Subject: Patrol robot for our industrial parks

Hello,

We run security and plant inspection on eleven industrial parks. We want a four-wheeled outdoor robot that patrols the roads at night, finds hot spots and reads gauges with a thermal and a zoom camera. We would take 100 a year. Our own mechanics run and repair them, so tyres and batteries must be quick to change.

It works in rain and dust, IP54, for 5 hours at walking pace. Our chargers are for 48 V packs. It should reach 6 km/h, climb 10 degrees, and stay parked there without power. On level ground, with one wheel standing on a 50 mm block, it must still drive and brake. Ground clearance is 100 mm.

Our gates are 900 mm wide, the van bay is 1.5 m long, and pipe bridges leave 1.1 m of height. The van's ramp takes 170 kg. It must turn round in one sweep on a 5 m road.

The cameras sit at least 0.7 m up, look all the way round without unwinding, and tilt 75 degrees up and down. People will shove the cameras; that mustn't break them.

If its front touches someone, anywhere across its full width, it must stop. We also want a stop button on it.

One person changes the battery in the yard within 15 minutes and lifts no more than 20 kg. We stock 80/90-10 tyres on rims with four bolts on a 100 mm circle, and 150 mm satellite antennas with a 5/8-11 thread. Please use both.

We aim at 15,000 euros a machine, built. Your sheet-metal and machining shop would make it. We can pay for 3,000 euros of tooling in all, and I understand your tumbler takes nothing longer than 300 mm.

Regards,
Head of site operations

The designer's answer:

**What the parks ask of the wheels**

I size everything at the 170 kg limit, 1,668 N. On 10 degrees, with 3% rolling resistance, the pull is 1,668 × (0.174 + 0.03) = 340 N. At the stocked tyre's 199 mm radius that is 68 N m. Parking on that slope takes 58 N m. Each wheel bears about 417 N at rest.

The energy budget is 150 W for electronics, brake, contactor and camera drives, and 71 W for rolling at 1 m/s: 50 W at the wheels, at about 70% efficiency. Five hours need about 1,100 Wh.

**Steered wheels, not skid steering**

Four fixed wheels would be simplest. But turning on the spot drags every tyre sideways: 0.8 × 1,668 N × 0.3425 m = 457 N m of yaw. Across a 710 mm track that asks about 256 N m of the wheels, nearly four times the slope, and it eats tyres that the operator pays for. So the front wheels steer and the rear ones drive.

The wheelbase is 685 mm. At full lock the inner wheel turns 30 degrees and the outer 25. True rolling would want 20.6 outside, so the tyres scrub a little at full lock. Even if the inner wheel alone sets the turn, the front corner sweeps a 4.3 m circle.

**One motor and one brake**

Two hub motors would need two amplifiers and two brakes. The price decides for one bought transaxle: an 800 W motor, 30:1 gears and a differential. It gives 2.55 N m × 30 × 0.9 = 69 N m, rated at 68, and 170 at peak, at 100 rpm or 7.5 km/h. The 6 N m spring brake holds 6 × 30 = 180 N m at the wheels, three times the parking need.

The axle tubes are 40 × 3 mm. With three times the wheel load, 1,251 N × 175 mm from the tyre's middle to the arm's gives 219 N m, or 73 MPa in S235. Flange face, pilot and bearing seat are finished after welding, because heat pulls them out of line. Each half-shaft runs in one sealed 6204 bearing and in its side gear.

**Keeping both rear wheels on the ground**

An open differential loses drive and brake together when one rear wheel lifts. A rigid frame on a 50 mm block does just that. So the rear axle swings on two long arms, and each front wheel has a leading arm of its own. A wheel rises 29 mm and falls 43, so the front pair can stand 72 apart. I estimate that a 60 mm block still leaves 180 N on the lighter rear wheel; that is to be tested. The springs give 13 N/mm, and rubber bushes in the pivots need no grease.

**Steering force**

A standing tyre twists about a point 35 mm from its middle. That takes 0.8 × 417 N × 45 mm (offset and tread width together) = 15 N m a wheel, 30 for both. The servo gives 0.64 × 50 × 0.88 = 28 N m, and the linkage from a 62 mm crank raises it to about 35 when straight. Crank, drag link and tie rod are plate and bar with bought M8 rod ends. Fixed stops act before a tyre rubs.

**A steel hull round the battery**

The 170 kg limit leaves room for steel, and the price prefers it to aluminium. A moulded body would need tools that we can't pay for. The hull is therefore mostly 1.5 mm DC01, laser-cut and folded, welded to a frame of 40 × 30 × 2 tube.

The 48 V, 25 Ah pack holds 1,200 Wh and weighs 14 kg. Under the lid it would have to be lifted out past the electronics. Between the axles it slides out sideways, 230 mm above the ground, and its weight stays low. Power parts sit on a plate over the rear axle, computer and radio on one over the front.

Small plates go through the tumbler. The body panels are longer than 300 mm, so their free edges are brushed by hand.

**Keeping water out**

The lid closes on foam cut 3 mm thick and squeezed to 2 by 18 screws, with spacers that set the gap. Each panel fitting has a flat seal, clinched nuts in the outer skin have closed ends, and leads leave by glands, sealed sockets or the signal tower's sealed foot. A membrane vent evens the pressure.

**Looking round without a mast**

A lifting mast gains little under 1.1 m and adds a drive. A fixed square pedestal puts the lenses at 810 mm.

Wind and an off-centre housing ask under 1 N m of each axis. A bare 0.26 N m stepper can't hold that. Through a 50:1 worm it gives 3 N m with half in reserve, and the worm's 4.1 degree lead holds the camera at rest without a brake. Each axis has its own motor, worm and wheel, of the same types.

A shove would break a locked worm wheel's teeth. Each wheel is therefore clamped by a disc spring and slips at about 0.14 × 1,550 N × (17 + 15) mm = 7 N m. A slip ring lets the head pan without end.

The head's curved covers are printed in PA12, since no mould is affordable. The two camera housings are cut from an extruded section. Its die is the one tool besides the welding jig, and it forms the screw ribs and camera rail in 200 housings a year.

**Touching a person**

A bought foam edge, 100 mm deep, stands on the front bar and gives 70. At 0.5 m/s the robot needs 37 mm of braking at an estimated 3.4 m/s² on the best dry ground, plus 30 mm for 60 ms of reaction: 67 in all. But only the rear wheels brake, and weight shifts off them: at a grip of 0.8 I expect 2.9 m/s² and 73 mm, just too much. The lidar must slow it to that speed near an obstacle, and to 0.45 m/s until a braking test settles this. The edge is 790 wide, as wide as the tyres; at 680 the outer 55 mm of each front tyre would have no trip. A second one on the rear bar watches the way behind. Each has contacts of its own in the monitor: a press cuts the drives and drops the brake, and the robot can then only back away from what it touched.

The stop button sits on the rear panel. It cuts the drives and drops the brake while the computer stays on.

**Leads that move**

Motor, brake and steering leads hang in loops between hull and axles. Leads to the lid have loops that let it lift 400 mm. Three M12 plugs serve the head.

**Building and mending it**

Frame and hull are welded in a jig and coated. Equipment, battery and bumpers follow, then the rear axle and front arms, built on the bench and hung on their pivot bolts. Wheels, doors and lid come next, and the finished head goes on last.

A battery change takes eight door screws, four M6 screws and two plugs. The head comes off with two screws and three plugs, and should come off before the lid is lifted.

**Check against the brief**

- Gate, van bay, height: met, for 900, 1,500 and 1,100 mm. 790 wide with the wheels straight (about 940 at full lock, so it must take gates straight), 1,420 long, 868 high; about 915 with the cameras tilted, 958 with the springs fully extended too.
- Mass: met on estimate, 151 kg of 170; to be weighed.
- Speed: met, 7.5 km/h against 6.
- Slope and parking: met. At 170 kg the rated 68 N m only just covers the climb, with 170 at peak for starting; the brake holds 180 N m against 58.
- 50 mm block: travel is enough, 72 mm; drive and brake to be tested. At about 80 mm a rear wheel lifts and both are lost. Climbing a sharp 50 mm kerb square-on needs a grip near 0.9, so it isn't promised.
- Ground clearance: met at rest, 120 mm under the arms against 100. With the springs at one end fully squeezed its skirt dips to about 93, so both skirts must end 10 mm higher.
- Turning: met, 4.3 m of 5.
- Five hours: 1,200 Wh against 1,100, but steering, cold and ageing aren't in that. They have to be added and the pack enlarged to suit, then tested.
- IP54: to be tested with spray and dust.
- Cameras: height, pan and tilt are met: 810 mm against 700, endless, 90 degrees each way against 75. The signal tower, 808 high, still hides a narrow strip below the lens line and must be lowered.
- Night work: the thermal camera needs no light, but the model has no lamp to read gauges by. One must be added, or the zoom camera shown to do without.
- Shoved cameras: slip torque to be tested. The clutches don't ease a straight push; what shaft, buffers and lid bear has to be worked out.
- Stop on touch: missed with the wheels turned. With them straight the edge guards the full 790 mm, but at full lock a front tyre stands about 80 mm outside it. At 0.5 m/s the edge's 70 mm is enough only with the best grip, and not on wet ground or downhill, and nothing hard-wired limits the speed. I won't release it for building until a safety-rated scanner and speed monitor stop it before a swung-out front tyre reaches anyone, since a bar 940 wide wouldn't pass the gates, and hold it, near people and in reverse, to a speed that the edges can absorb on wet ground and downhill. Their choice, places and fields have to be worked out, and the price will rise; the model has neither yet.
- Stop button: met, on the rear panel.
- Battery: 14 kg of 20, met; 15 minutes to be tested.
- Charger voltage, tyres, rims, antennas: met, 48 V, 80/90-10, 4 x 100 and 5/8-11. Their chargers' end voltage and their rims' bore and offset have yet to be asked. A wheel comes off with its cap and four bolts.
- Price and tooling: not costed; parts, work, die and jig must be, against 15,000 and 3,000 euros. The single motor, folded steel, head drives of one type and printed covers serve them.

Two more points stay open: when the front wheels move fully apart, the tie rod steers the left one by up to an estimated 4.5 degrees, which the steering control must allow for. And the left and right steering stops have different screw heads, which mustn't be swapped; the forks need marks for them, not in the model yet.

design.py (build123d, millimetres) builds the pieces and their assembly, and ends with product, the parts list, where each made piece names the folder of its shop programs. Its other words: bodies: what moves as one, the first standing still; joins: how the copies of a body hold; joints: a tree, each at 0 in the pose drawn; stops: copies that meet at the end of a range; loops: pins that close a linkage; couples: gears, screws, belts and cables; rolls: how it runs on the floor; springs: their two ends; cables: drawn only; order: each copy with the way it comes from, and how far; show: about six seconds of the product at work; along: threaded on before the wire is fixed; bends: pressed aside as the other moves; yearly: how many are made in a year; spec: the ratings, loads, sizes and flows of such a product; drives: what moves each axis; tools: tool points with their payload; unit: two parts of one bought reducer or screw. Part 1 of 5:

FILE: design.py
"""Four-wheeled outdoor inspection robot: +x to its right, +y forward, z up from the ground under the middle of the lid."""

import functools
import math

from build123d import *


# Wheels
TYRE_D, TYRE_W, TREAD_DEEP, TREAD_PITCHES = 398, 80, 4, 28
BEAD_D, RIM_LIP_D, RIM_W, SPOKES = 254, 268, 72, 8  # 10 inch bead seat
TRACK, REAR_AXLE_Y, FRONT_AXLE_Y = 710, -330, 355
AXLE_Z = TYRE_D / 2
WHEEL_FACE_X, WHEEL_PCD, WHEEL_PILOT_D, WHEEL_DISC = 352, 100, 58, 8  # 4 x 100 wheel face

# Body: sizes of the inside of the sheet
SKIN = 1.5
BAND_X, BELT_X = 299, 310
NOSE_X, NOSE_Y, PANEL_Y, CORNER_SLOPE = 164, 529, 493, 2 / 3
SKIRT_Z, SILL_Z, NOSE_Z, PANEL_Z, BELT_Z, LEDGE_Z = 130, 196, 333, 380, 440, 451
REAR_SKIRT_X, FRONT_SKIRT_X = 290, 216
CORNER_BOX_X, CORNER_BOX_Z, CORNER_BOX_PROUD = 230, 374, 12
BAY_Y = 130
REAR_ARCH_TIP_Z = 382  # the corner box is bevelled up to it, clear of the tyre at full bump
REAR_ARCH = [(-442, REAR_ARCH_TIP_Z), (-436, 424), (-196, 424), (-140, 352), (-BAY_Y, 300), (-BAY_Y, SILL_Z)]
FRONT_ARCH_Z = 433
FRONT_ARCH = [(BAY_Y, SILL_Z), (134, 260), (160, 330), (200, 385), (248, FRONT_ARCH_Z)]  # cut back for the steered tyre
DOOR = [(-88, 218), (114, 218), (174, 426), (-88, 426)]
DOOR_SCREWS = [(-78, 250), (106, 250), (152, 412), (-78, 400)]
DOOR_OPENING, DOOR_OPENING_AT = (150, 172), (10, 313)
DOOR_T, DOOR_GASKET_W = 2.5, 6  # stiff enough to squeeze a narrow gasket with four screws
DOOR_GASKET, FOAM_FREE = 2, 1.5  # as squeezed onto its stops, and how many times thicker the foam is cut
SEAL, SEAL_FREE = 0.8, 1  # flat seals of soft EPDM, as squeezed and as cut
FITTINGS_Z = 418
GAUGE_X, MAIN_SWITCH_X, START_BUTTON_X, STOP_BUTTON_X, CHARGE_SOCKET_X = -128, -18, 64, 132, 177
GAUGE_CUTOUT, STOP_VISOR, STOP_VISOR_Z = (58, 20), (44, 12), 443

# Lid
LID_Z, RIM_Z = 535, 490
LID_X, LID_Y, LID_CORNER, LID_BEVEL = 254, 493, 92, 22
RIM_X, RIM_Y, RIM_CORNER = 320, 548, 119
LID_GASKET, RIM_FRAME, GASKET_STOP_D = 2, 2, 10
HATCH_X, HATCH_Y, HATCH_CORNER = 276, 480, 70
WALL_TOP = RIM_Z - SKIN - LID_GASKET - RIM_FRAME
LID_SCREW_PITCH, LID_SCREW_X = 183, RIM_X - 10
LID_SCREWS = [(s * LID_SCREW_X, k * LID_SCREW_PITCH) for s in (1, -1) for k in range(-2, 3)] + [(s * x, e * y) for x, y in ((121, 535), (249, 486)) for s in (1, -1) for e in (1, -1)]
DOMES_AT, DOME_LEAD_OFF, DOME_D, DOME_Z = [(-236, -394), (-200, 428)], 56, 150, 634
STALK_D, STALK_BOSS_D, STALK_BOSS_H = 18, 20, 20
STALK_SPIGOT, DOUBLER, DOUBLER_OFF = (16, 8), (70, 4), (19, 8)  # under the lid
RIB_L, RIB_Y, COUPLER_PCD, COUPLER_DEEP, COUPLER_HIGH, PLUG_ZS = 500, 74, 39, 24, 18, (8, 44)  # under the pedestal
AERIAL_X, AERIAL_Y, AERIAL_H = 161, 4, 186
TOWER_AT, TOWER_D, TOWER_FOOT_D, TOWER_PCD = (209, -388), 50, 66, 54
TOWER_BODY_Z, TOWER_LAMP_Z, TOWER_TIER, TOWER_LENS = 96, 141, 42, 38

# Bumpers
BUMPER_TUBE, BUMPER_Z, BUMPER_X, STAY_X = 25, 217, (TRACK + TYRE_W) / 2, 108  # bars and edges reach as far out as the tyres
REAR_BUMPER_Y, FRONT_BUMPER_Y = 620, 600
CONTACT_EDGE, EDGE_H, EDGE_RAIL, EDGE_BOLT_XS = 100, 50, 12, (280, 60, -60, -280)
STAY_FOOT, STAY_BOLT_PITCH, CRUSH_SLEEVE_D = (40, 62, 3), 44, 12

# Frame and inner panels
TUBE_W, TUBE_H, TUBE_WALL, TUBE_R = 40, 30, 2, 3
RAIL_X, DECK_Z, CAGE_Z, ROOF_Z = 180, 320, 440, 456
RAIL_Z, TUB_X, FLOOR_Z = DECK_Z - TUBE_H / 2, RAIL_X + TUBE_W / 2 - SKIN, DECK_Z + SKIN
BAY_IN, BAY_FLOOR_Z, BAY_CROSS_Y, RAIL_END_Y, POST_Z = BAY_Y - SKIN, SILL_Z + SKIN, 50, NOSE_Y - TUBE_H, 180
GLAND_Z, REAR_GLAND_XS, FRONT_GLAND_XS, NOSE_GLAND_X, EDGE_GLAND_X, GLAND_L = 262, (136, -60, -24), (-30, -70), 110, -73, 22
POWER_LEAD_D, SIGNAL_LEAD_D, VENT_D = 9, 6, 3
BATTERY, BATTERY_FOOT, BATTERY_LUG_X, BATTERY_LUG_Y = (440, 140, 160), (488, 114, 4), 232, 45
TRAY, TRAY_Z, TRAY_LIP, TRAY_PLAY, TRAY_STOP_W = 2, BAY_FLOOR_Z + TUBE_H, 24, 1, 50

# Suspension: across, toward the pivot and up from an axle's centre
# The arms are so long and their pivots so low that the rear axle's drive or brake torque and the shift of weight all but cancel on the springs.
ARM_PIVOT, DAMPER_LOW, DAMPER_HIGH = (305, -45), (112, -65), (137, 70)
BUMP, DROOP = 5.5, 8  # degrees: a wheel rises 29 and falls 43
INNER_PIVOT_X, SLEEVE_L, FORK_PLAY = 75, 50, 0.6  # the coat takes 0.16 of the play, and the bolt closes the rest
ARM_PLATE, ARM_GAP, HANGER_PLATE, HANGER_GAP = 5, SLEEVE_L + FORK_PLAY, 4, 26
ARM_WEB, ARM_WEBS_AT = (66, ARM_GAP, 3), (57, 222)  # along the line from axle to pivot
HANGER_TOP, INNER_HANGER_TOP, HANGER_R, HANGER_PLAY = 60, TUBE_W - 2 * TUBE_R, 23, 0.4
PIVOT_BOSS_D, PIVOT_BUSH_D, PIVOT_BOSS_L, BUSH_PRESS = 32, 24, 44, 0.08
DAMPER_SEAT, DAMPER_SPIGOT, DAMPER_L = 24, 5, math.dist(DAMPER_LOW, DAMPER_HIGH)
BUMP_RUBBER = (22, 7.7, 16)  # grips the rod; takes the last 9 of a wheel's rise, and 750 N before the damper is shut
SPRING_D, SPRING_WIRE, SPRING_COILS, SPRING_PRELOAD = 40, 4.5, 7, 29  # 13 N/mm: 385 N on each at ride height, and still seated when a wheel hangs
SPRING_L = DAMPER_L - 2 * DAMPER_SEAT

# Axles
AXLE_TUBE_D, AXLE_TUBE_WALL, AXLE_BORE, BEAM_X, BEAM_CAP = 40, 3, 28, 10, (37, 2)
TUBE_SPIGOT_D, TUBE_SPIGOT_L = AXLE_TUBE_D - 2 * AXLE_TUBE_WALL - 0.3, 6
CASE_X, AXLE_FLANGE_D, AXLE_FLANGE_T, AXLE_FLANGE_PCD, AXLE_PILOT = 45, 96, 8, 74, 4
MOTOR_OFFSET, CROWN_R, LAY_PINION_R, LAY_WHEEL_R, MOTOR_PINION_R = 105, 66, 11, 45, 9
HOUSING_X, REAR_BEARING_X, SEAL_X, HOUSING_END_X = 284, 309, 334, 335
WHEEL_BEARING = (20, 47, 14)  # 6204-2RS
SHAFT_START_X, HUB_END_X, SHAFT_END_X, HUB_FLANGE_D, HUB_FLANGE_T = 14, 372, 392, 122, 10
HUB_WASHER, HUB_NUT_H = (28, 17, 2.5), 8  # ISO 7092, ISO 4035
KEY, KEY_XS = (25, 6), (29, 351)  # DIN 6885 A
FRONT_HUB_X, CAP_GROOVE, SEAT_PRESS = 340, (57, 12, 14), 0.02
KINGPIN_X, KINGPIN_D, KNUCKLE, FORK_BACK, FORK_JAW = 320, 16, (32, 44, 42), 42, 7
FORK_GAP, KINGPIN_STUD_D, KINGPIN_HEAD_D, KINGPIN_AF, KINGPIN_UNDERCUT = KNUCKLE[2] + 2.2, 10, 22, 19, 1
KINGPIN_WASHER = (25, 10.5, 4)  # DIN 7349
STEER_ARM_T, STEER_EYE, STEER_BOLTS = 6, (27, 75), [(x, z) for x in (-9, 9) for z in (0, 12)]
STEER_NECK_Y, STEER_NECK_R, STEER_ARM_CORNER = 59, 10, 18  # a wide neck with a round root: the drag link above and the tie rod below twist it
SERVO_X, SERVO_Y, SERVO_PLATE_Z, SERVO_PLATE_T, SERVO_BOLT, GUSSET_X = INNER_PIVOT_X, 40, 26, 5, 38, 50
CRANK_L, CRANK_T, CRANK_PCD, CRANK_DOWEL, STEER_RANGE = 62, 6, 22, 5, 35  # the inner wheel turns 30 degrees, the outer 25
CRANK_DOWEL_FIT, CRANK_SLOT_L = CRANK_DOWEL + 0.02, 6
LOCK_ANGLE, LOCK_SCREW, LOCK_SCREW_X = 27.5, 5, 37  # the right wheel meets its stop when the left one has turned 33.5 degrees, before its tyre rubs
CRANK_STOP_Y = 40  # ahead of the servo's axis: in a right turn the crank meets a gusset's nose before the right tyre rubs
BALL_W, ROD_END_L, ROD_THREAD, ROD_ENGAGED = 12, 36, 24, 13
BALL_SPACER, DROP_SPACER = (12, 8.2, 8), (12, 8.2, 14)  # they let the tie rod lean 10 degrees, under the crank, when one wheel is up and the other down
STEER_ARM_Z = -KNUCKLE[2] / 2
TIE_ROD_Z = STEER_ARM_Z - DROP_SPACER[2] - BALL_W / 2
DRAG_LINK_Z = STEER_ARM_Z + STEER_ARM_T + BALL_SPACER[2] + BALL_W / 2
CRANK_Z = DRAG_LINK_Z + BALL_W / 2 + BALL_SPACER[2]
EYE_X, CRANK_PIN_Y = KINGPIN_X + STEER_EYE[0], SERVO_Y + CRANK_L
TIE_ROD_L, DRAG_LINK_L = 2 * EYE_X, math.hypot(EYE_X - SERVO_X, CRANK_PIN_Y - STEER_EYE[1])

# Pedestal and camera head
PAN_Y, PEDESTAL, PEDESTAL_WALL, PEDESTAL_TOP = 168, 120, 3, 628
FOOT, FOOT_BOLT = (180, 134, 3), (75, 52)
PEDESTAL_SCREW_Z = 604
MOUTH, MOUTH_R, SPIGOT_W, SPIGOT_L, SPIGOT_PLAY = 115.4, 8.5, 100, 40, 0.4  # mouth and legs are masked from the coat, and greased
MOUNT_PLATE, MOUNT_T, BUFFER_AT, BUFFER = 164, 4, 67, 20
BUFFER_THREAD, BOOT_T, BOOT_WALL, WAVE_WASHER = 6, 12, 8, 0.5
FLANGE, FLANGE_T = 168, 8
FLANGE_Z = PEDESTAL_TOP + MOUNT_T + BUFFER
BASE_Z, BASE_TOP, BASE_D, BASE_WAIST_D, BASE_TOP_D = FLANGE_Z + FLANGE_T, 716, 152, 138, 110
BASE_ROOM_D, BASE_WEB, BASE_PCD, BASE_FOOT = 88, 10, 120, 8
BASE_FLAT_Y, BASE_FLAT_LEAN, SERVICE_AT, SERVICE_COVER, SERVICE_PITCH = 64, 15, (14, 25), (38, 32, 1.5), (26, 20)
TILT_Z, SHELL_WALL = 810, 2.5
SHELL_X, SHELL_Y, SHELL_SHOULDER_Y, SHELL_NOSE_X = 75.5, 89, 82, 38
SHELL_BELL = [(53, 719), (58, 730), (84, 748), (124, 768)]
SHELL_TOP, SHELL_BROW_Z, SHELL_TOP_Y, SHELL_CHIN_Z, SHELL_BLEND = 868, 838, 56, 768, 24
HEAD_VENT_D, HEAD_VENT_Z = 6, 849
POD_X, POD_W, POD_H, POD_L, POD_WALL, POD_R, POD_PLATE = 78.5, 94, 104, 164, 4, 24, 4
POD_SCREWS = [(x, s * z) for x, z in ((6.5, 45.5), (82, 40)) for s in (1, -1)]
POD_MID, WINDOW_D, WINDOW_T = 50, 56, 2
HOOD_GAP, HOOD_TOP_GAP, HOOD_L, HOOD_DROP = 6, 3, 178, 34
HOOD_SCREW_X, HOOD_SCREW_Y, HOOD_SCREW_Z = POD_W / 2, 64, -10
CARD_COVER, CARD_COVER_AT, CARD_PITCH = (54, 30), (45, 14), 32

# Inside the head
HEAD_SHAFT_D, HEAD_SHAFT_BORE, HEAD_SHOULDER_D, HEAD_BEARING = 20, 12, 24, (20, 32, 7)  # 6804
PAN_FLANGE_D, PAN_FLANGE_T, PAN_FLANGE_PCD, PAN_SPIGOT_D, SLIP_RING_PCD, SLIP_RING_L = 66, 6, 56, 26, 35, 35
PAN_NUT, DRIVE_PIN, DOWEL, DOWEL_PROUD = (32, 6), (4, 10), (3, 10), 4.5  # KM4, ISO 8752, ISO 2338
YOKE_Z, YOKE_T, YOKE_Y, YOKE_HUB_Z, YOKE_HUB_D, PAN_BEARING_Z = 756, 6, 34, 725, 44, 730
CHEEK_X, CHEEK_T, CHEEK_TOP, CHEEK_BOLT_Y, CHEEK_DOWEL_Y, TILT_SEAL_D = 61, 12, 850, 24, 17, 26
WING_Y, WING_T, WING_ZS = 72, 5, (786, 836)
SHELL_SCREWS = [(s * 65, z) for s in (1, -1) for z in (794, 828)]  # free when the camera housings are turned up by hand, or slid off
SEAM_GAP, SEAM_FOAM, SEAM_Z = 1.4, 2, 857
SHELL_FLOOR_Z, RING_FOAM, RING_SQUEEZED, CHEEK_GASKET_BORE = SHELL_BELL[1][1] - SHELL_WALL, 4, 2.8, 27
MODULE, WHEEL_TEETH, WHEEL_FACE, WHEEL_BORE, WORM_PITCH_D, WORM_L, BACKLASH = 1, 50, 8, 25, 14, 22, 0.04  # 0.09 degrees at the cameras
CLUTCH_FLANGE, CLUTCH_SHIM, COLLAR_FLANGE, COLLAR_BOSS = (44, 2), (35, WHEEL_BORE, 1), (51, 4), (34, 12)  # the shim is DIN 988
DISC_SPRING, DISC_FITTED, CLUTCH_CLIP, SLEEVE_GROOVE = (50, 25.4, 1.25), 1.7, (23.9, 1.2), 1.3  # DIN 2093 C, 2.85 high when free; DIN 471
WORM_OFFSET, WORM_RISE = (MODULE * WHEEL_TEETH + WORM_PITCH_D) / 2, 25
WORM_BEARING, WORM_BEARING_XS, WORM_SCREW_X = (10, 19, 5), (-24, 25), 19  # 6800
CARRIER_W, CARRIER_BASE, STEPPER_X, STEPPER_PITCH = 42, 6, 35, 31  # NEMA 17
CARRIER_BOLTS, FENCE_X = [(s * 10, -47) for s in (1, -1)], 29
FENCE = [(s * FENCE_X, (CARRIER_W + DOWEL[0]) / 2 - WORM_OFFSET) for s in (1, -1)]  # two dowels that a carrier is pushed against: they set the mesh
HOME_SENSOR_R, MAGNET, WHEEL_SCREW_Z, SET_SCREW_L = 21, 3, -14.5, 8
TILT_RANGE, TILT_OVERRUN, STOP_R, STOP_PIN, STOP_PIN_X, STOP_HEAD_D = 90, 2, 22.5, (5, 18), 58, 8.5
O_RING, O_RING_GROOVE = (18, 1.5), 2.1
TILT_HUB_L, TILT_HUB_PCD, TILT_LEAD_X = 14, 40, 15
CAMERA_BOLT_Y, CAMERA_DROP = 30, 32
TIE_BOLT_X = CHEEK_X + (CHEEK_T - WING_T) / 2
TIE_PLATE_T, TIE_BOLT_ZS, HEAD_BOARD, HEAD_BOARD_Z, STANDOFF_L = 2, (796, 830), (104, 62), 808, 8

# Equipment: place on its plate, then length, width and height
PLATE, PLATE_Y, PLATE_BUFFER = (360, 280, 5), 300, (140, 120)
PLATE_Z = FLOOR_Z + BUFFER + PLATE[2]
POWER_UNITS = {"Drive amplifier": ((-70, 60), (150, 95, 45)), "Contactor": ((84, 85), (68, 44, 58)), "Fuse block": ((100, 30), (110, 36, 30)), "Converter 24 V": ((-112, -60), (74, 74, 32)), "Converter 12 V": ((-10, -60), (74, 74, 32)),
               "Edge monitor": ((-64, -119), (80, 32, 38))}
DATA_UNITS = {"Computer": ((-60, -38), (190, 130, 55)), "Network switch": ((114, -65), (104, 70, 28)), "Radio router": ((115, 25), (80, 80, 26)), "Satellite receiver": ((-70, 72), (100, 66, 28)), "Inertial unit": ((25, 100), (40, 40, 22))}
CONTROL_BOARD, CONTROL_BOARD_AT, BOARD_T, BOARD_HOLE_IN = (120, 86), (110, -52), 1.6, 4
CONTROL_PLUGS = {"24 V": (-38, -34), "start": (-20, -34), "stop": (-2, -34), "monitor": (16, -34), "tower": (38, -34),
                 "amplifier": (-42, 34), "brake": (-27, 34), "contactor": (-12, 34), "computer": (4, 34), "head": (24, 34), "precharge": (44, 34)}
HEAD_PLUGS = {"tilt": (-32, 19), "supply": (-12, 19), "network": (10, 19), "pan": (32, 19), "tilt home": (-36, -20), "pan home": (-22, -20), "zoom": (2, -20), "thermal": (28, -20)}
LIDAR_Y, LIDAR_Z, LIDAR_D, LIDAR_H, LIDAR_BOLT, LIDAR_SHELF = 562, 390, 103, 72, 30, 3
LIDAR_BRACKET_BOLTS = [(s * 64, z) for s in (1, -1) for z in (406, 440)]

PITCH = {2.5: 0.45, 3: 0.5, 4: 0.7, 5: 0.8, 6: 1, 8: 1.25, 10: 1.5, 12: 1.75, 16: 2}
CLEAR = {3: 3.4, 4: 4.5, 5: 5.5, 6: 6.6, 8: 9, 10: 11}
CLINCH_HOLE = {4: 5.4, 5: 6.4, 6: 8.75}
BLIND_NUT = {4: (5.2, 7.1, 9.8), 5: (6, 7.1, 9.8), 6: (7.8, 7.8, 12.7)}  # barrel, depth of thread, length
LEAD_IN = 0.5
EDGE_BREAK = 0.3  # on the cut edges that a hand meets, before the coat; it is not drawn
UP = (Align.CENTER, Align.CENTER, Align.MIN)
DOWN = (Align.CENTER, Align.CENTER, Align.MAX)
X, Y, Z = Vector(1, 0, 0), Vector(0, 1, 0), Vector(0, 0, 1)


# ---------------------------------------------------------------- Features


def at(x, y, z, way=Z, across=None):
    """A place whose own z points along way."""
    return Location(Plane((x, y, z), across or (Y if abs(Vector(way).X) > 0.9 else X), way))


def grid(x, y):
    return [(sx * x, sy * y) for sx in (1, -1) for sy in (1, -1)]


def circle_of(d, count, start=45):
    return [(d / 2 * math.cos(a), d / 2 * math.sin(a)) for a in (math.radians(start + k * 360 / count) for k in range(count))]


def octagon(x, y, cut):
    return [(x - cut, -y), (x, cut - y), (x, y - cut), (x - cut, y), (cut - x, y), (-x, y - cut), (-x, cut - y), (cut - x, -y)]


def outline(*corners, plane=Plane.XY):
    """A sketch through corners (u, v), or (u, v, radius) where they are rounded."""
    area = sum(a[0] * b[1] - b[0] * a[1] for a, b in zip(corners, corners[1:] + corners[:1]))
    with BuildSketch(plane) as sketch:
        Polygon(*[c[:2] for c in (corners if area > 0 else corners[::-1])], align=None)
        for u, v, radius in (c for c in corners if len(c) == 3):
            fillet(sketch.vertices().sort_by_distance((u, v, 0))[0], radius)
    return sketch.sketch


def half_section(*corners):
    """A sketch to revolve about z, through corners (diameter, z), or (diameter, z, chamfer)."""
    points, broken = [Vector(c[0] / 2, c[1]) for c in corners], []
    for k, (corner, point) in enumerate(zip(corners, points)):
        sides = (points[k - 1], points[(k + 1) % len(points)])
        broken += [point + (side - point).normalized() * corner[2] for side in sides] if len(corner) == 3 else [point]
    return outline(*[(p.X, p.Y) for p in broken], plane=Plane.XZ)


def holes(places, d, depth=None):
    with Locations(*places):
        Hole(d / 2, depth) if depth is None else Cylinder(d / 2, depth, align=DOWN, mode=Mode.SUBTRACT)


def tapped(places, d, depth):
    """Blind threads, drilled three pitches deeper."""
    holes(places, d, depth)
    holes(places, d - PITCH[d], depth + 3 * PITCH[d])


def countersunk(places, d, depth):
    holes(places, CLEAR[d], depth)
    with Locations(*places):
        Cone(d / 2, 1.12 * d, 0.62 * d, align=DOWN, mode=Mode.SUBTRACT)


def lead_in(mouths, d):
    with Locations(*mouths):
        Cone(d / 2, d / 2 + LEAD_IN, LEAD_IN, align=DOWN, mode=Mode.SUBTRACT)


def edges_of(corners):
    return list(zip(corners, corners[1:] + corners[:1]))


def trimmed(corners, start, inward, by):
    """What is left of a flat when a strip is taken off along one of its edges."""
    left = []
    for a, b in edges_of(corners):
        da, db = (a - start).dot(inward) - by, (b - start).dot(inward) - by
        if da > -1e-7:
            left.append(a)
        if min(da, db) < -1e-7 and max(da, db) > 1e-7:
            left.append(a + (b - a) * (da / (da - db)))
    return left


def folded(flats, inside, t=SKIN, radius=None, seam=0.3, relief=0):
    """Sheet metal. Each flat is a list of corners on the side of the sheet that faces the point inside.
    A flat is bent from the first one before it that shares an edge with it; its other shared edges are seams.
    The bends round the first flat stop short of its corners by relief."""
    radius, flats = radius or t, [[Vector(c) for c in flat] for flat in flats]
    normal = lambda flat: sum((a.cross(b) for a, b in edges_of(flat)), Vector()).normalized()
    shared = lambda one, other: [(a, b, a == c) for a, b in edges_of(one) for c, d in edges_of(other) if (a == c and b == d) or (a == d and b == c)]
    if normal(flats[0]).dot(Vector(inside) - flats[0][0]) > 0:
        flats[0].reverse()
    cut, bends = [flats[0]], []
    for k, flat in enumerate(flats[1:], 1):
        meets = [(i, *edge) for i in range(k) for edge in shared(flats[i], flat)]
        if meets[0][3]:
            flat.reverse()
        cut.append(flat)
        for count, (i, a, b, _) in enumerate(meets):
            along, n, m = (b - a).normalized(), normal(flats[i]), normal(flat)
            angle, outer = n.get_angle(m), n.cross(m).dot(along) > 0
            back = seam / 2 if count else (radius if outer else radius + t) * math.tan(math.radians(angle / 2))
            cut[i], cut[k] = trimmed(cut[i], a, n.cross(along), back), trimmed(cut[k], a, along.cross(m), back)
            if not count:
                bends.append((i, k, a + n.cross(along) * back, a + along.cross(m) * back, along, n, angle, outer))
    with BuildPart() as sheet:
        walls = [Solid.extrude(Face(Wire.make_polygon(corners)), normal(flat) * t) for corners, flat in zip(cut, flats)]
        for i, k, p, q, along, n, angle, outer in bends:
            spans = [[(c - o).dot(along) for c in cut[j] if (c - o).cross(along).length < 1e-5] for j, o in ((i, p), (k, q))]
            short = relief * (i == 0)
            a, b = p + along * (max(map(min, spans)) + short), p + along * (min(map(max, spans)) - short)
            hinge = Axis(p - n * radius, along) if outer else Axis(p + n * (radius + t), -along)
            walls.append(Solid.revolve(Face(Wire.make_polygon([a, b, b + n * t, a + n * t])), angle, hinge))
        add(walls)
    return sheet.part


def tube(length, w=TUBE_W, h=TUBE_H, wall=TUBE_WALL, r=TUBE_R):
    """Rectangular tube along x, about its middle."""
    with BuildPart() as part:
        with BuildSketch(Plane.YZ):
            RectangleRounded(w, h, r)
            RectangleRounded(w - 2 * wall, h - 2 * wall, r - wall, mode=Mode.SUBTRACT)
        extrude(amount=length / 2, both=True)
    return part.part


def vented(piece, *mouths, wall=TUBE_WALL):
    """A tube that welding closes lets out its air, in the coating oven too."""
    with BuildPart() as part:
        add(piece)
        holes(mouths, VENT_D, wall + 0.5)
    return part.part


def ring(d, bore, length, edge=0):
    with BuildPart() as part:
        Cylinder(d / 2, length, align=UP)
        Hole(bore / 2)
        if edge:
            chamfer(part.edges().filter_by(GeomType.CIRCLE), edge)
    return part.part


def other_hand(piece):
    with BuildPart() as part:
        add(piece)
        mirror(about=Plane.YZ, mode=Mode.REPLACE)
    return part.part


# ---------------------------------------------------------------- Body


def corner_y(x, proud=0):
    """How far from the middle a corner panel is at x."""
    return NOSE_Y - (x - NOSE_X) * CORNER_SLOPE + proud * math.hypot(1, CORNER_SLOPE)


PANEL_X = NOSE_X + (NOSE_Y - PANEL_Y) / CORNER_SLOPE
STAY_BOLTS = [(x, BUMPER_Z + z) for x, z in grid(STAY_X, STAY_BOLT_PITCH / 2)]
TOWER_SCREWS = [(TOWER_AT[0] + x, TOWER_AT[1] + y) for x, y in circle_of(TOWER_PCD, 3, 90)]
FOOT_BOLTS = [(x, PAN_Y + y) for x, y in grid(*FOOT_BOLT)]
COUPLERS = [(x, PAN_Y + y) for x, y in circle_of(COUPLER_PCD, 3, 180)]
AERIALS = [(s * AERIAL_X, AERIAL_Y) for s in (1, -1)]
DOME_LEADS = [(x, y - math.copysign(DOME_LEAD_OFF, y)) for x, y in DOMES_AT]


def on_panel(x, z=FITTINGS_Z):
    return at(x, -PANEL_Y - SKIN, z, -Y)


def lid_plan(out):
    return LID_X + out, LID_Y + out, LID_CORNER + out * (2 - math.sqrt(2))


def make_lid():
    """The mitres and corner reliefs of the bevel are welded and ground flush."""
    top = [(x, y, LID_Z - SKIN) for x, y in octagon(LID_X, LID_Y, LID_CORNER)]
    foot = [(x, y, RIM_Z) for x, y in octagon(*lid_plan(LID_BEVEL))]
    with BuildPart() as lid:
        add(folded([top, *[[a, b, d, c] for (a, b), (c, d) in zip(edges_of(top), edges_of(foot))]], (0, 0, 0), relief=1))
        holes(FOOT_BOLTS, CLINCH_HOLE[6])
        holes(COUPLERS, 16.2)  # the head's leads
        holes(DOMES_AT, STALK_SPIGOT[0] + 0.3)
        holes(AERIALS + DOME_LEADS, 6.5)  # SMA bulkheads
        holes(TOWER_SCREWS, CLINCH_HOLE[4])
        holes([TOWER_AT], 14)
    return lid.part


def rim_ring(t, hole, x, y, cut):
    with BuildPart() as part:
        extrude(outline(*[(*c, 3) for c in octagon(RIM_X, RIM_Y, RIM_CORNER)]), t)
        extrude(outline(*[(*c, 10) for c in octagon(x, y, cut)]), t, mode=Mode.SUBTRACT)
        holes(LID_SCREWS, hole)
    return part.part


def make_lid_rim():
    return rim_ring(SKIN, CLEAR[5], *lid_plan(LID_BEVEL - 5))


def make_rim_frame():
    return rim_ring(RIM_FRAME, CLINCH_HOLE[5], HATCH_X, HATCH_Y, HATCH_CORNER)


def make_lid_gasket():
    return rim_ring(LID_GASKET * FOAM_FREE, GASKET_STOP_D, RIM_X - 28, RIM_Y - 28, RIM_CORNER - 16)


def end_panel():
    rows = [(NOSE_X, NOSE_Y - 20, SKIRT_Z + SKIN), (NOSE_X, NOSE_Y, SKIRT_Z + SKIN), (NOSE_X, NOSE_Y, NOSE_Z), (PANEL_X, PANEL_Y, PANEL_Z), (PANEL_X, PANEL_Y, WALL_TOP)]
    with BuildPart() as panel:
        add(folded([[(a[0], -a[1], a[2]), (-a[0], -a[1], a[2]), (-b[0], -b[1], b[2]), (b[0], -b[1], b[2])] for a, b in zip(rows, rows[1:])], (0, 0, DECK_Z)))
        holes([at(x, -NOSE_Y - SKIN, z, -Y) for x, z in STAY_BOLTS], CLEAR[6], SKIN)
    return panel.part


def make_rear_panel():
    with BuildPart() as panel:
        add(end_panel())
        with Locations(on_panel(GAUGE_X)):
            Box(*GAUGE_CUTOUT, SKIN, align=DOWN, mode=Mode.SUBTRACT)
        for x, d in ((EDGE_GLAND_X, 16.2), (MAIN_SWITCH_X, 22.3), (START_BUTTON_X, 16.2), (STOP_BUTTON_X, 22.3), (CHARGE_SOCKET_X, 12.2)):
            holes([on_panel(x)], d, SKIN)
    return panel.part


def make_stop_visor():
    w, deep = STOP_VISOR
    with BuildPart() as visor:
        extrude(outline((w / 2, 0), (-w / 2, 0), (-w / 2, -deep, 5), (w / 2, -deep, 5)), SKIN)
    return visor.part


def make_nose_panel():
    with BuildPart() as panel:
        add(end_panel())
        holes([on_panel(x, z) for x, z in LIDAR_BRACKET_BOLTS], CLINCH_HOLE[5], SKIN)
        holes([on_panel(s * NOSE_GLAND_X) for s in (1, -1)], 16.2, SKIN)
    return panel.part


def corner_panel(*free_edge):
    """Flat, about the nose's corner: x runs along the panel, y up."""
    stretch = math.hypot(1, CORNER_SLOPE)
    corners = [(BAND_X, WALL_TOP), (PANEL_X, WALL_TOP), (PANEL_X, PANEL_Z), (NOSE_X, NOSE_Z), (NOSE_X, SKIRT_Z), *free_edge]
    with BuildPart() as panel:
        extrude(outline(*[((c[0] - NOSE_X) * stretch, *c[1:]) for c in corners]), SKIN)
    return panel.part


def make_rear_corner():
    return corner_panel((REAR_SKIRT_X, SKIRT_Z, 4), (REAR_SKIRT_X, CORNER_BOX_Z, 3), (BAND_X, CORNER_BOX_Z))


def make_front_corner():
    return corner_panel((FRONT_SKIRT_X, SKIRT_Z, 4), (FRONT_SKIRT_X, 340, 10), (256, 395, 10), (262, FRONT_ARCH_Z, 3), (BELT_X, FRONT_ARCH_Z), (BELT_X, BELT_Z), (BAND_X, LEDGE_Z))


def make_right_side():
    band_y, rear_y, front_y = corner_y(BAND_X), corner_y(BELT_X, CORNER_BOX_PROUD), corner_y(BELT_X)
    band = [(BAND_X, y, z) for y, z in ((-band_y, LEDGE_Z), (band_y, LEDGE_Z), (band_y, WALL_TOP), (-band_y, WALL_TOP))]
    belt = [(BELT_X, y, z) for y, z in ((front_y, BELT_Z), (-rear_y, BELT_Z), (-rear_y, REAR_ARCH_TIP_Z), *REAR_ARCH, *FRONT_ARCH, (front_y, FRONT_ARCH_Z))]
    with BuildPart() as side:
        add(folded([belt, [belt[0], belt[1], band[0], band[1]], band], (0, 0, DECK_Z)))
        with BuildSketch(Plane.YZ.offset(BELT_X)):
            with Locations(DOOR_OPENING_AT):
                RectangleRounded(*DOOR_OPENING, 4)
        extrude(amount=SKIN, mode=Mode.SUBTRACT)
        holes([at(BELT_X + SKIN, y, z, X) for y, z in DOOR_SCREWS], CLINCH_HOLE[4], SKIN)
    return side.part


def make_left_side():
    return other_hand(make_right_side())


def make_right_corner_box():
    """Carries the belt round the rear corner."""
    out = Vector(CORNER_SLOPE, -1).normalized()
    root = lambda x, z: Vector(x, -corner_y(x), z) + out * SKIN
    face = lambda x, z: Vector(x, -corner_y(x), z) + out * CORNER_BOX_PROUD
    end = BELT_X - out.X * CORNER_BOX_PROUD
    front = [face(CORNER_BOX_X, CORNER_BOX_Z), face(REAR_SKIRT_X, CORNER_BOX_Z), face(end, REAR_ARCH_TIP_Z), face(end, BELT_Z), face(CORNER_BOX_X, BELT_Z)]
    top = [front[4], front[3], root(BAND_X, LEDGE_Z - SKIN), root(CORNER_BOX_X, LEDGE_Z - SKIN)]
    cheek = [front[0], front[4], root(CORNER_BOX_X, BELT_Z), root(CORNER_BOX_X, CORNER_BOX_Z)]
    with BuildPart() as box:
        add(folded([front, top, cheek], (0, 0, DECK_Z)))
    return box.part


def make_left_corner_box():
    return other_hand(make_right_corner_box())


def make_door():
    with BuildPart() as door:
        extrude(outline(*[(*c, 4) for c in DOOR]), DOOR_T)
        holes(DOOR_SCREWS, CLEAR[4])
    return door.part


def make_door_gasket():  # a frame of soft self-adhesive foam round the opening
    with BuildPart() as gasket:
        with BuildSketch():
            with Locations(DOOR_OPENING_AT):
                RectangleRounded(*[side + 2 * DOOR_GASKET_W for side in DOOR_OPENING], 4 + DOOR_GASKET_W)
                RectangleRounded(*DOOR_OPENING, 4, mode=Mode.SUBTRACT)
        extrude(amount=DOOR_GASKET * FOAM_FREE)
    return gasket.part


def make_tub():
    """The equipment room over an axle, with the roofs of its two wheel wells."""
    end_y = corner_y(TUB_X + SKIN)
    slope_z = NOSE_Z + (NOSE_Y - end_y) / (NOSE_Y - PANEL_Y) * (PANEL_Z - NOSE_Z)
    half = [(TUB_X, BAY_Y), (TUB_X, end_y), (NOSE_X, NOSE_Y)]
    floor = [(x, y, FLOOR_Z) for x, y in half + [(-x, y) for x, y in half[::-1]]]
    wall = [(TUB_X, y, z) for y, z in ((BAY_Y, FLOOR_Z), (end_y, FLOOR_Z), (end_y, slope_z), (PANEL_Y, PANEL_Z), (PANEL_Y, ROOF_Z), (BAY_Y, ROOF_Z))]
    roof = [(x, y, ROOF_Z) for x, y in ((TUB_X, BAY_Y), (BAND_X, BAY_Y), (BAND_X, corner_y(BAND_X)), (PANEL_X, PANEL_Y), (TUB_X, PANEL_Y))]
    with BuildPart() as part:
        add(folded([floor, *[[(s * x, y, z) for x, y, z in flat] for flat in (wall, roof) for s in (1, -1)]], (0, PLATE_Y, ROOF_Z)))
        holes([(x, PLATE_Y + y) for x, y in grid(*PLATE_BUFFER)], CLEAR[6])
    return part.part


def hanger_span(top):
    """Where a hanger's top edge starts and ends, from its axle."""
    end = ARM_PIVOT[0] + INNER_HANGER_TOP / 2
    return end - top, end


def bulkhead(side, gland_xs, axle_y, hangers):
    """One wall of the battery bay, with half of its floor. The hangers reach the frame through windows, which their welds close."""
    half = [(BELT_X, BAY_FLOOR_Z), (BELT_X, BELT_Z - 2), (BAND_X, LEDGE_Z - 2), (BAND_X, ROOF_Z), (TUB_X + SKIN, ROOF_Z), (TUB_X + SKIN, DECK_Z - TUBE_H)]
    wall = half + [(-x, z) for x, z in half[::-1]]
    floor = [(x * BELT_X, y * side * BAY_IN, BAY_FLOOR_Z) for x, y in ((1, 1), (-1, 1), (-1, 0), (1, 0))]
    with BuildPart() as bay:
        add(folded([floor, [(x, side * BAY_IN, z) for x, z in wall]], (0, 0, DECK_Z)))
        holes([at(x, side * BAY_Y, GLAND_Z, Y * side) for x in gland_xs], 16.2, SKIN)
        for x, top in hangers:
            with Locations(*[(s * x, axle_y - side * sum(hanger_span(top)) / 2, SILL_Z) for s in (1, -1)]):
                Box(HANGER_GAP + 2 * HANGER_PLATE + HANGER_PLAY, top + HANGER_PLAY, SKIN, align=UP, mode=Mode.SUBTRACT)
    return bay.part


def make_rear_bulkhead():
    return bulkhead(-1, REAR_GLAND_XS, REAR_AXLE_Y, [(RAIL_X, HANGER_TOP)])


def make_front_bulkhead():
    return bulkhead(1, FRONT_GLAND_XS, FRONT_AXLE_Y, [(RAIL_X, HANGER_TOP), (INNER_PIVOT_X, INNER_HANGER_TOP)])


def make_battery_tray():  # the pack slides in from the right, between two lips, until its foot meets the tab
    x, y, seat, tab = BATTERY_LUG_X + 16, (BATTERY[1] + TRAY_PLAY) / 2, -BATTERY_FOOT[0] / 2, TRAY_STOP_W / 2
    half = [(x, y), (-x, y), (-x, tab + TRAY), (seat + 2 * TRAY, tab + TRAY), (seat + 2 * TRAY, tab), (seat, tab)]  # with a relief beside the tab's bend
    floor = [(u, v, TRAY) for u, v in half] + [(u, -v, TRAY) for u, v in half[::-1]]
    lips = [[(u, s * y, z) for u, z in ((x, TRAY), (-x, TRAY), (-x, TRAY_LIP), (x - 20, TRAY_LIP), (x, TRAY_LIP / 2))] for s in (1, -1)]
    stop = [(seat, tab, TRAY), (seat, -tab, TRAY), (seat, -tab, 16), (seat, tab, 16)]
    with BuildPart() as tray:
        add(folded([floor, *lips, stop], (0, 0, 50), TRAY))
        holes(grid(BATTERY_LUG_X, BATTERY_LUG_Y), CLINCH_HOLE[6])
    return tray.part


def make_lidar_bracket():
    t, x, z = LIDAR_SHELF, 76, LIDAR_Z
    back = PANEL_Y + SKIN + t
    shelf = [(x, back, z), (x, LIDAR_Y, z), (36, LIDAR_Y + 50, z), (-36, LIDAR_Y + 50, z), (-x, LIDAR_Y, z), (-x, back, z)]
    with BuildPart() as bracket:
        add(folded([shelf, [shelf[0], shelf[-1], (-x, back, 452), (x, back, 452)]], (0, LIDAR_Y, LID_Z), t))
        holes([at(u, back, v, Y) for u, v in LIDAR_BRACKET_BOLTS], CLEAR[5], t)
        holes([(s * LIDAR_BOLT, LIDAR_Y, z) for s in (1, -1)], CLEAR[5])
    return bracket.part


# ---------------------------------------------------------------- Frame and bumpers

RAIL_L, UPRIGHT_L, CAGE_RAIL_L = RAIL_END_Y - BAY_IN, CAGE_Z - BAY_FLOOR_Z, 2 * (BAY_IN - TUBE_H)
CROSS_L, POST_L = 2 * RAIL_X - TUBE_W, DECK_Z - POST_Z
BUMPER_SECTION = dict(w=BUMPER_TUBE, h=BUMPER_TUBE, wall=1.5, r=2)
STAY_FOOT_Y = NOSE_Y + SKIN + STAY_FOOT[2]
REAR_STAY_L, FRONT_STAY_L = (y - BUMPER_TUBE - STAY_FOOT_Y for y in (REAR_BUMPER_Y, FRONT_BUMPER_Y))


def make_rail():
    return tube(RAIL_L)


def make_upright():
    return tube(UPRIGHT_L)


def make_cage_rail():
    return vented(tube(CAGE_RAIL_L), at(0, TUBE_W / 2, 0, Y))


def make_cross_member():
    return vented(tube(CROSS_L), at(0, TUBE_W / 2, 0, Y))


def make_bumper_post():
    with BuildPart() as post:
        add(tube(POST_L))
        bolts = [(z - (POST_Z + DECK_Z) / 2, 0, TUBE_H / 2) for _, z in STAY_BOLTS[:2]]
        holes(bolts, CLEAR[6])
        holes(bolts, CRUSH_SLEEVE_D + 0.2, TUBE_WALL)
    return post.part


def make_bumper_bar():
    with BuildPart() as bar:
        add(tube(2 * (BUMPER_X - SKIN), **BUMPER_SECTION))
        holes([at(x, 0, 0, Y) for x in EDGE_BOLT_XS], CLEAR[6])
    return bar.part


def make_bumper_cap():
    with BuildPart() as cap:
        with BuildSketch():
            RectangleRounded(BUMPER_TUBE, BUMPER_TUBE, BUMPER_SECTION["r"])
        extrude(amount=SKIN)
    return cap.part


def make_contact_edge():
    """Switching foam on an aluminium rail. It gives 70, in which the robot stops from 0.5 m/s only with the best grip. Ahead, the lidar must slow it to 0.45 near an obstacle until a braking test settles this; behind, the lidar sees nothing."""
    half = [(BUMPER_X, 0), (BUMPER_X, CONTACT_EDGE, 10)]
    with BuildPart() as edge:
        extrude(outline(*half, *[(-c[0], *c[1:]) for c in half[::-1]]), EDGE_H / 2, both=True)
        holes([at(x, 0, 0, -Y) for x in EDGE_BOLT_XS], 6, EDGE_RAIL)
    return edge.part


def make_rear_stay():
    return tube(REAR_STAY_L, **BUMPER_SECTION)


def make_front_stay():
    return tube(FRONT_STAY_L, **BUMPER_SECTION)


def make_stay_foot():
    with BuildPart() as foot:
        with BuildSketch():
            RectangleRounded(*STAY_FOOT[:2], 4)
        extrude(amount=STAY_FOOT[2])
        holes([(0, s * STAY_BOLT_PITCH / 2) for s in (1, -1)], CLEAR[6])
        holes([(0, 0)], 6)  # vent
    return foot.part


# ---------------------------------------------------------------- On the lid


def make_stalk_boss():
    """Its spigot goes through the lid and the doubler, and its thread is blind."""
    d, deep = STALK_SPIGOT
    with BuildPart() as boss:
        revolve(half_section((0, -deep), (d, -deep, 0.5), (d, 0), (STALK_BOSS_D, 0), (STALK_BOSS_D, STALK_BOSS_H, 0.5), (12, STALK_BOSS_H, 0.5), (12, 1), (10.25, 1), (10.25, -3), (0, -4.9)), Axis.Z)
    return boss.part


def make_stalk_doubler():  # spreads a push on the stalk over the lid's corner
    with BuildPart() as doubler:
        with Locations(DOUBLER_OFF):
            Cylinder(DOUBLER[0] / 2, DOUBLER[1])
        holes([(0, 0)], STALK_SPIGOT[0] + 0.3)
    return doubler.part


def make_lid_rib():  # carries the pedestal out to the lid's bevels
    return tube(RIB_L, **BUMPER_SECTION)


STALK_L, DOME_THREAD = DOME_Z - LID_Z - STALK_BOSS_H, 15.875  # 5/8 inch, 11 threads an inch


def make_stalk():
    with BuildPart() as stalk:
        revolve(half_section((0, -16), (12, -16, 1.2), (12, -3.5), (9.4, -3.5), (9.4, 0), (STALK_D, 0, 0.4), (STALK_D, STALK_L, 0.4), (12.6, STALK_L), (12.6, STALK_L + 4.5),
                             (DOME_THREAD, STALK_L + 4.5), (DOME_THREAD, STALK_L + 20.5, 1.5), (0, STALK_L + 20.5)), Axis.Z)
    return stalk.part


PEDESTAL_Z = LID_Z + FOOT[2]
PEDESTAL_L, SPIGOT_X = PEDESTAL_TOP - PEDESTAL_Z, (MOUTH - SPIGOT_PLAY) / 2 - MOUNT_T


def make_pedestal():
    with BuildPart() as pedestal:
        with BuildSketch():
            RectangleRounded(PEDESTAL, PEDESTAL, 5)
            RectangleRounded(PEDESTAL - 2 * PEDESTAL_WALL, PEDESTAL - 2 * PEDESTAL_WALL, 5 - PEDESTAL_WALL, mode=Mode.SUBTRACT)
        extrude(amount=PEDESTAL_L)
        with BuildSketch(Plane.XY.offset(PEDESTAL_L)):
            RectangleRounded(MOUTH, MOUTH, MOUTH_R)
        extrude(amount=-SPIGOT_L - 2, mode=Mode.SUBTRACT)  # milled to size for the mount
        with BuildSketch(Plane.XY.offset(PEDESTAL_L)):
            RectangleRounded(MOUTH + 2 * LEAD_IN, MOUTH + 2 * LEAD_IN, MOUTH_R + LEAD_IN)
        extrude(amount=-2 * LEAD_IN, taper=45, mode=Mode.SUBTRACT)
        holes([at(0, 0, PEDESTAL_SCREW_Z - PEDESTAL_Z, X)], CLEAR[6])
    return pedestal.part


def make_pedestal_foot():
    with BuildPart() as foot:
        with BuildSketch():
            RectangleRounded(*FOOT[:2], 5)
        extrude(amount=FOOT[2])
        holes(grid(*FOOT_BOLT), CLEAR[6])
        holes([(0, 0)], 70)
        with Locations((0, FOOT[1] / 2, 0)):
            Box(4, FOOT[1], 2 * FOOT[2], mode=Mode.SUBTRACT)  # drains the pedestal forward
    return foot.part


def make_mount_plate():
    with BuildPart() as plate:
        with BuildSketch():
            RectangleRounded(MOUNT_PLATE, MOUNT_PLATE, 12)
        extrude(amount=MOUNT_T)
        holes(grid(BUFFER_AT, BUFFER_AT), CLEAR[6])
        holes([(0, 0)], 40)
    return plate.part


def make_mount_spigot():  # a channel that fits the pedestal's mouth
    x, y, low = SPIGOT_X, SPIGOT_W / 2, -SPIGOT_L
    web = [(x, y, -MOUNT_T), (-x, y, -MOUNT_T), (-x, -y, -MOUNT_T), (x, -y, -MOUNT_T)]
    leg = [(y, -MOUNT_T), (-y, -MOUNT_T), (-y, low + 8), (4 - y, low), (y - 4, low), (y, low + 8)]
    with BuildPart() as spigot:
        add(folded([web, *[[(s * x, v, z) for v, z in leg] for s in (1, -1)]], (0, 0, low), MOUNT_T))
        holes([(0, 0)], 50)
        holes([at(0, 0, PEDESTAL_SCREW_Z - PEDESTAL_TOP, X)], CLINCH_HOLE[6])
    return spigot.part


def make_head_boot():
    """One of two rings, stuck together, that shut the gap between the buffers.
    Soft semi-closed EPDM sealing foam, 4 kPa at half its thickness: it pushes with under 15 N, so the head's 80 N rest on the buffers."""
    with BuildPart() as boot:
        with BuildSketch():
            add(outline(*[(*c, 12) for c in octagon(72, 72, 30)]))
            offset(amount=-BOOT_WALL, mode=Mode.SUBTRACT)
        extrude(amount=BOOT_T)
    return boot.part

# ---------------------------------------------------------------- Suspension


def damper_length(swing):
    """Eye to eye, with the arm swung up by so many degrees."""
    low = Vector(ARM_PIVOT) + (Vector(DAMPER_LOW) - Vector(ARM_PIVOT)).rotate(Axis.Z, -swing)
    return (Vector(DAMPER_HIGH) - low).length


DAMPER_IN, DAMPER_OUT = DAMPER_L - damper_length(BUMP), damper_length(-DROOP) - DAMPER_L
ARM_TIP = [(ARM_PIVOT[0] + 17, ARM_PIVOT[1] + s * 16, 14) for s in (-1, 1)]


def make_arm_plate():
    """Its back is hollowed to pass under the battery bay."""
    u, v = DAMPER_LOW
    with BuildPart() as plate:
        extrude(outline((-30, 30, 28), (-30, -28, 25), (u - 10, v - 14, 14), (u + 16, v - 14, 14), *ARM_TIP, (195, -17, 60), (12, 30, 40)), ARM_PLATE)
        holes([(0, 0)], AXLE_TUBE_D + 0.4)
        holes([ARM_PIVOT], 10.3)
        holes([DAMPER_LOW], 8.3)
    return plate.part


def make_inner_arm_plate():
    """Each front wheel has an arm of its own, with a second pivot near the middle."""
    with BuildPart() as plate:
        extrude(outline((-27, SERVO_PLATE_Z, 24), (-27, -27, 26), *ARM_TIP, (225, -15, 60), (14, SERVO_PLATE_Z, 40)), ARM_PLATE)
        holes([(0, 0)], AXLE_TUBE_D + 0.4)
        holes([ARM_PIVOT], 10.3)
    return plate.part


def make_arm_web():
    """Ties an arm's two plates together against side loads, on each side of the strut."""
    with BuildPart() as web:
        Box(*ARM_WEB)
    return web.part


def hanger_plate(top):
    (start, end), (u, v), frame, r = hanger_span(top), ARM_PIVOT, BAY_FLOOR_Z - AXLE_Z, HANGER_R
    with BuildPart() as plate:
        extrude(outline((start, frame), (start, frame - 6, 5), (u - r, v + 8, 20), (u - r, v - r, r - 1), (u + r, v - r, r - 1), (u + r, v + 8, 20), (end, frame - 6, 5), (end, frame)), HANGER_PLATE)
        holes([ARM_PIVOT], PIVOT_BOSS_D + 0.3)
    return plate.part


def make_hanger_plate():
    """Stands along a rail of the battery cage."""
    return hanger_plate(HANGER_TOP)


def make_inner_hanger_plate():
    """Stands across a cross member of the battery cage."""
    return hanger_plate(INNER_HANGER_TOP)


def make_damper_lug():
    (u, v), frame = DAMPER_HIGH, DECK_Z - TUBE_H - AXLE_Z
    with BuildPart() as lug:
        extrude(outline((u - 28, frame), (u - 11, v - 13, 12), (u + 11, v - 13, 12), (u + 28, frame)), HANGER_PLATE)
        holes([DAMPER_HIGH], 8.3)
    return lug.part


def make_pivot_boss():
    return ring(PIVOT_BOSS_D, PIVOT_BUSH_D - BUSH_PRESS, PIVOT_BOSS_L, 0.5)


def make_pivot_bush():
    return ring(PIVOT_BUSH_D, 14.1, PIVOT_BOSS_L, 0.5)


def make_pivot_sleeve():
    collar = (SLEEVE_L - PIVOT_BOSS_L) / 2 - 0.1
    with BuildPart() as sleeve:
        revolve(half_section((10.2, 0), (20, 0, 1), (20, collar), (14, collar), (14, SLEEVE_L - collar), (20, SLEEVE_L - collar), (20, SLEEVE_L, 1), (10.2, SLEEVE_L)), Axis.Z)
    return sleeve.part


PISTON_Z, PISTON_H, ROD_GUIDE_Z, ROD_TIP_Z = -34, 6, -80, 17 - DAMPER_L


def make_damper_body():
    with BuildPart() as body:
        Cylinder(11, HANGER_GAP - FORK_PLAY, rotation=(0, 90, 0))
        chamfer(body.edges().filter_by(GeomType.CIRCLE), 1)
        revolve(half_section((0, -6), (18, -6), (24, -12), (24, -17), (42, 4 - DAMPER_SEAT), (42, -DAMPER_SEAT), (29, -DAMPER_SEAT), (29, -30), (24, -32), (24, ROD_GUIDE_Z, 1), (8.1, ROD_GUIDE_Z),
                             (8.1, PISTON_Z - PISTON_H - DAMPER_OUT), (18, PISTON_Z - PISTON_H - DAMPER_OUT), (18, PISTON_Z + DAMPER_IN), (0, PISTON_Z + DAMPER_IN)), Axis.Z)
        holes([at(0, 0, 0, X)], 8.1)
    return body.part


def make_damper_rod():
    with BuildPart() as rod:
        revolve(half_section((0, PISTON_Z), (17.9, PISTON_Z), (17.9, PISTON_Z - PISTON_H), (8, PISTON_Z - PISTON_H), (8, ROD_TIP_Z, 0.8), (0, ROD_TIP_Z)), Axis.Z)
    return rod.part


def make_damper_eye():
    seat = DAMPER_SEAT - DAMPER_L
    with BuildPart() as eye:
        revolve(half_section((0, ROD_TIP_Z - 2), (8, ROD_TIP_Z - 2), (8, seat + DAMPER_SPIGOT), (29, seat + DAMPER_SPIGOT), (29, seat), (42, seat), (42, seat - 4), (18, seat - 7), (18, 6 - DAMPER_L), (0, 6 - DAMPER_L)), Axis.Z)
        with Locations(at(0, 0, -DAMPER_L, X)):
            Cylinder(11, 24)
            add(pin(14, SLEEVE_L, 1).moved(Pos(0, 0, -SLEEVE_L / 2)))
            Hole(4.05)
    return eye.part


def make_road_spring():
    return ring(SPRING_D, SPRING_D - 2 * SPRING_WIRE, SPRING_L)


# ---------------------------------------------------------------- Rear axle: z runs outward from the robot's middle

# Each half shaft rests in one wheel bearing and in its side gear; pilot, flange face and bearing seat are cut in line after welding.
AXLE_TUBE_START, BEARING_W = CASE_X + AXLE_FLANGE_T, WHEEL_BEARING[2]
HUB_NOSE_X = REAR_BEARING_X + BEARING_W
LAY_Y = ((CROWN_R + LAY_PINION_R) ** 2 - (LAY_WHEEL_R + MOTOR_PINION_R) ** 2 + MOTOR_OFFSET**2) / (2 * MOTOR_OFFSET)
LAY_AT = (LAY_Y, math.sqrt((CROWN_R + LAY_PINION_R) ** 2 - LAY_Y**2))
MOTOR_X, BRAKE_X, ENCODER_X = 15, 102, 134


def make_axle_tube():
    return ring(AXLE_TUBE_D, AXLE_TUBE_D - 2 * AXLE_TUBE_WALL, HOUSING_X - AXLE_TUBE_START)


def make_axle_flange():
    t, end = AXLE_FLANGE_T, AXLE_FLANGE_T + TUBE_SPIGOT_L
    with BuildPart() as flange:
        revolve(half_section((AXLE_BORE, -AXLE_PILOT), (AXLE_TUBE_D, -AXLE_PILOT, LEAD_IN), (AXLE_TUBE_D, 0), (AXLE_FLANGE_D, 0), (AXLE_FLANGE_D, t, 0.5), (TUBE_SPIGOT_D, t), (TUBE_SPIGOT_D, end, 1),
                             (AXLE_BORE, end)), Axis.Z)
        holes(circle_of(AXLE_FLANGE_PCD, 4), CLEAR[8])
    return flange.part


def make_bearing_housing():
    spigot, seat, length = TUBE_SPIGOT_D, WHEEL_BEARING[1], HOUSING_END_X - HOUSING_X
    floor, groove = REAR_BEARING_X - HOUSING_X, HUB_NOSE_X - HOUSING_X
    with BuildPart() as housing:
        revolve(half_section((AXLE_BORE, -10), (spigot, -10, 1), (spigot, 0), (58, 0, 3), (58, length, 1), (seat, length, 1), (seat, groove + 1.85), (49.5, groove + 1.85), (49.5, groove),  # DIN 472
                             (seat, groove), (seat, floor), (40, floor), (40, floor - 2), (AXLE_BORE, floor - 2)), Axis.Z)
    return housing.part


def spindle_end(zero=0):
    """Bearing seat's end, relief and M16 thread."""
    seat, thread, end = HUB_END_X - 1 - zero, HUB_END_X + HUB_WASHER[2] - zero, SHAFT_END_X - zero
    return [(WHEEL_BEARING[0], seat, 0.5), (13.2, seat), (13.2, thread), (16, thread), (16, end, 1.4), (0, end)]
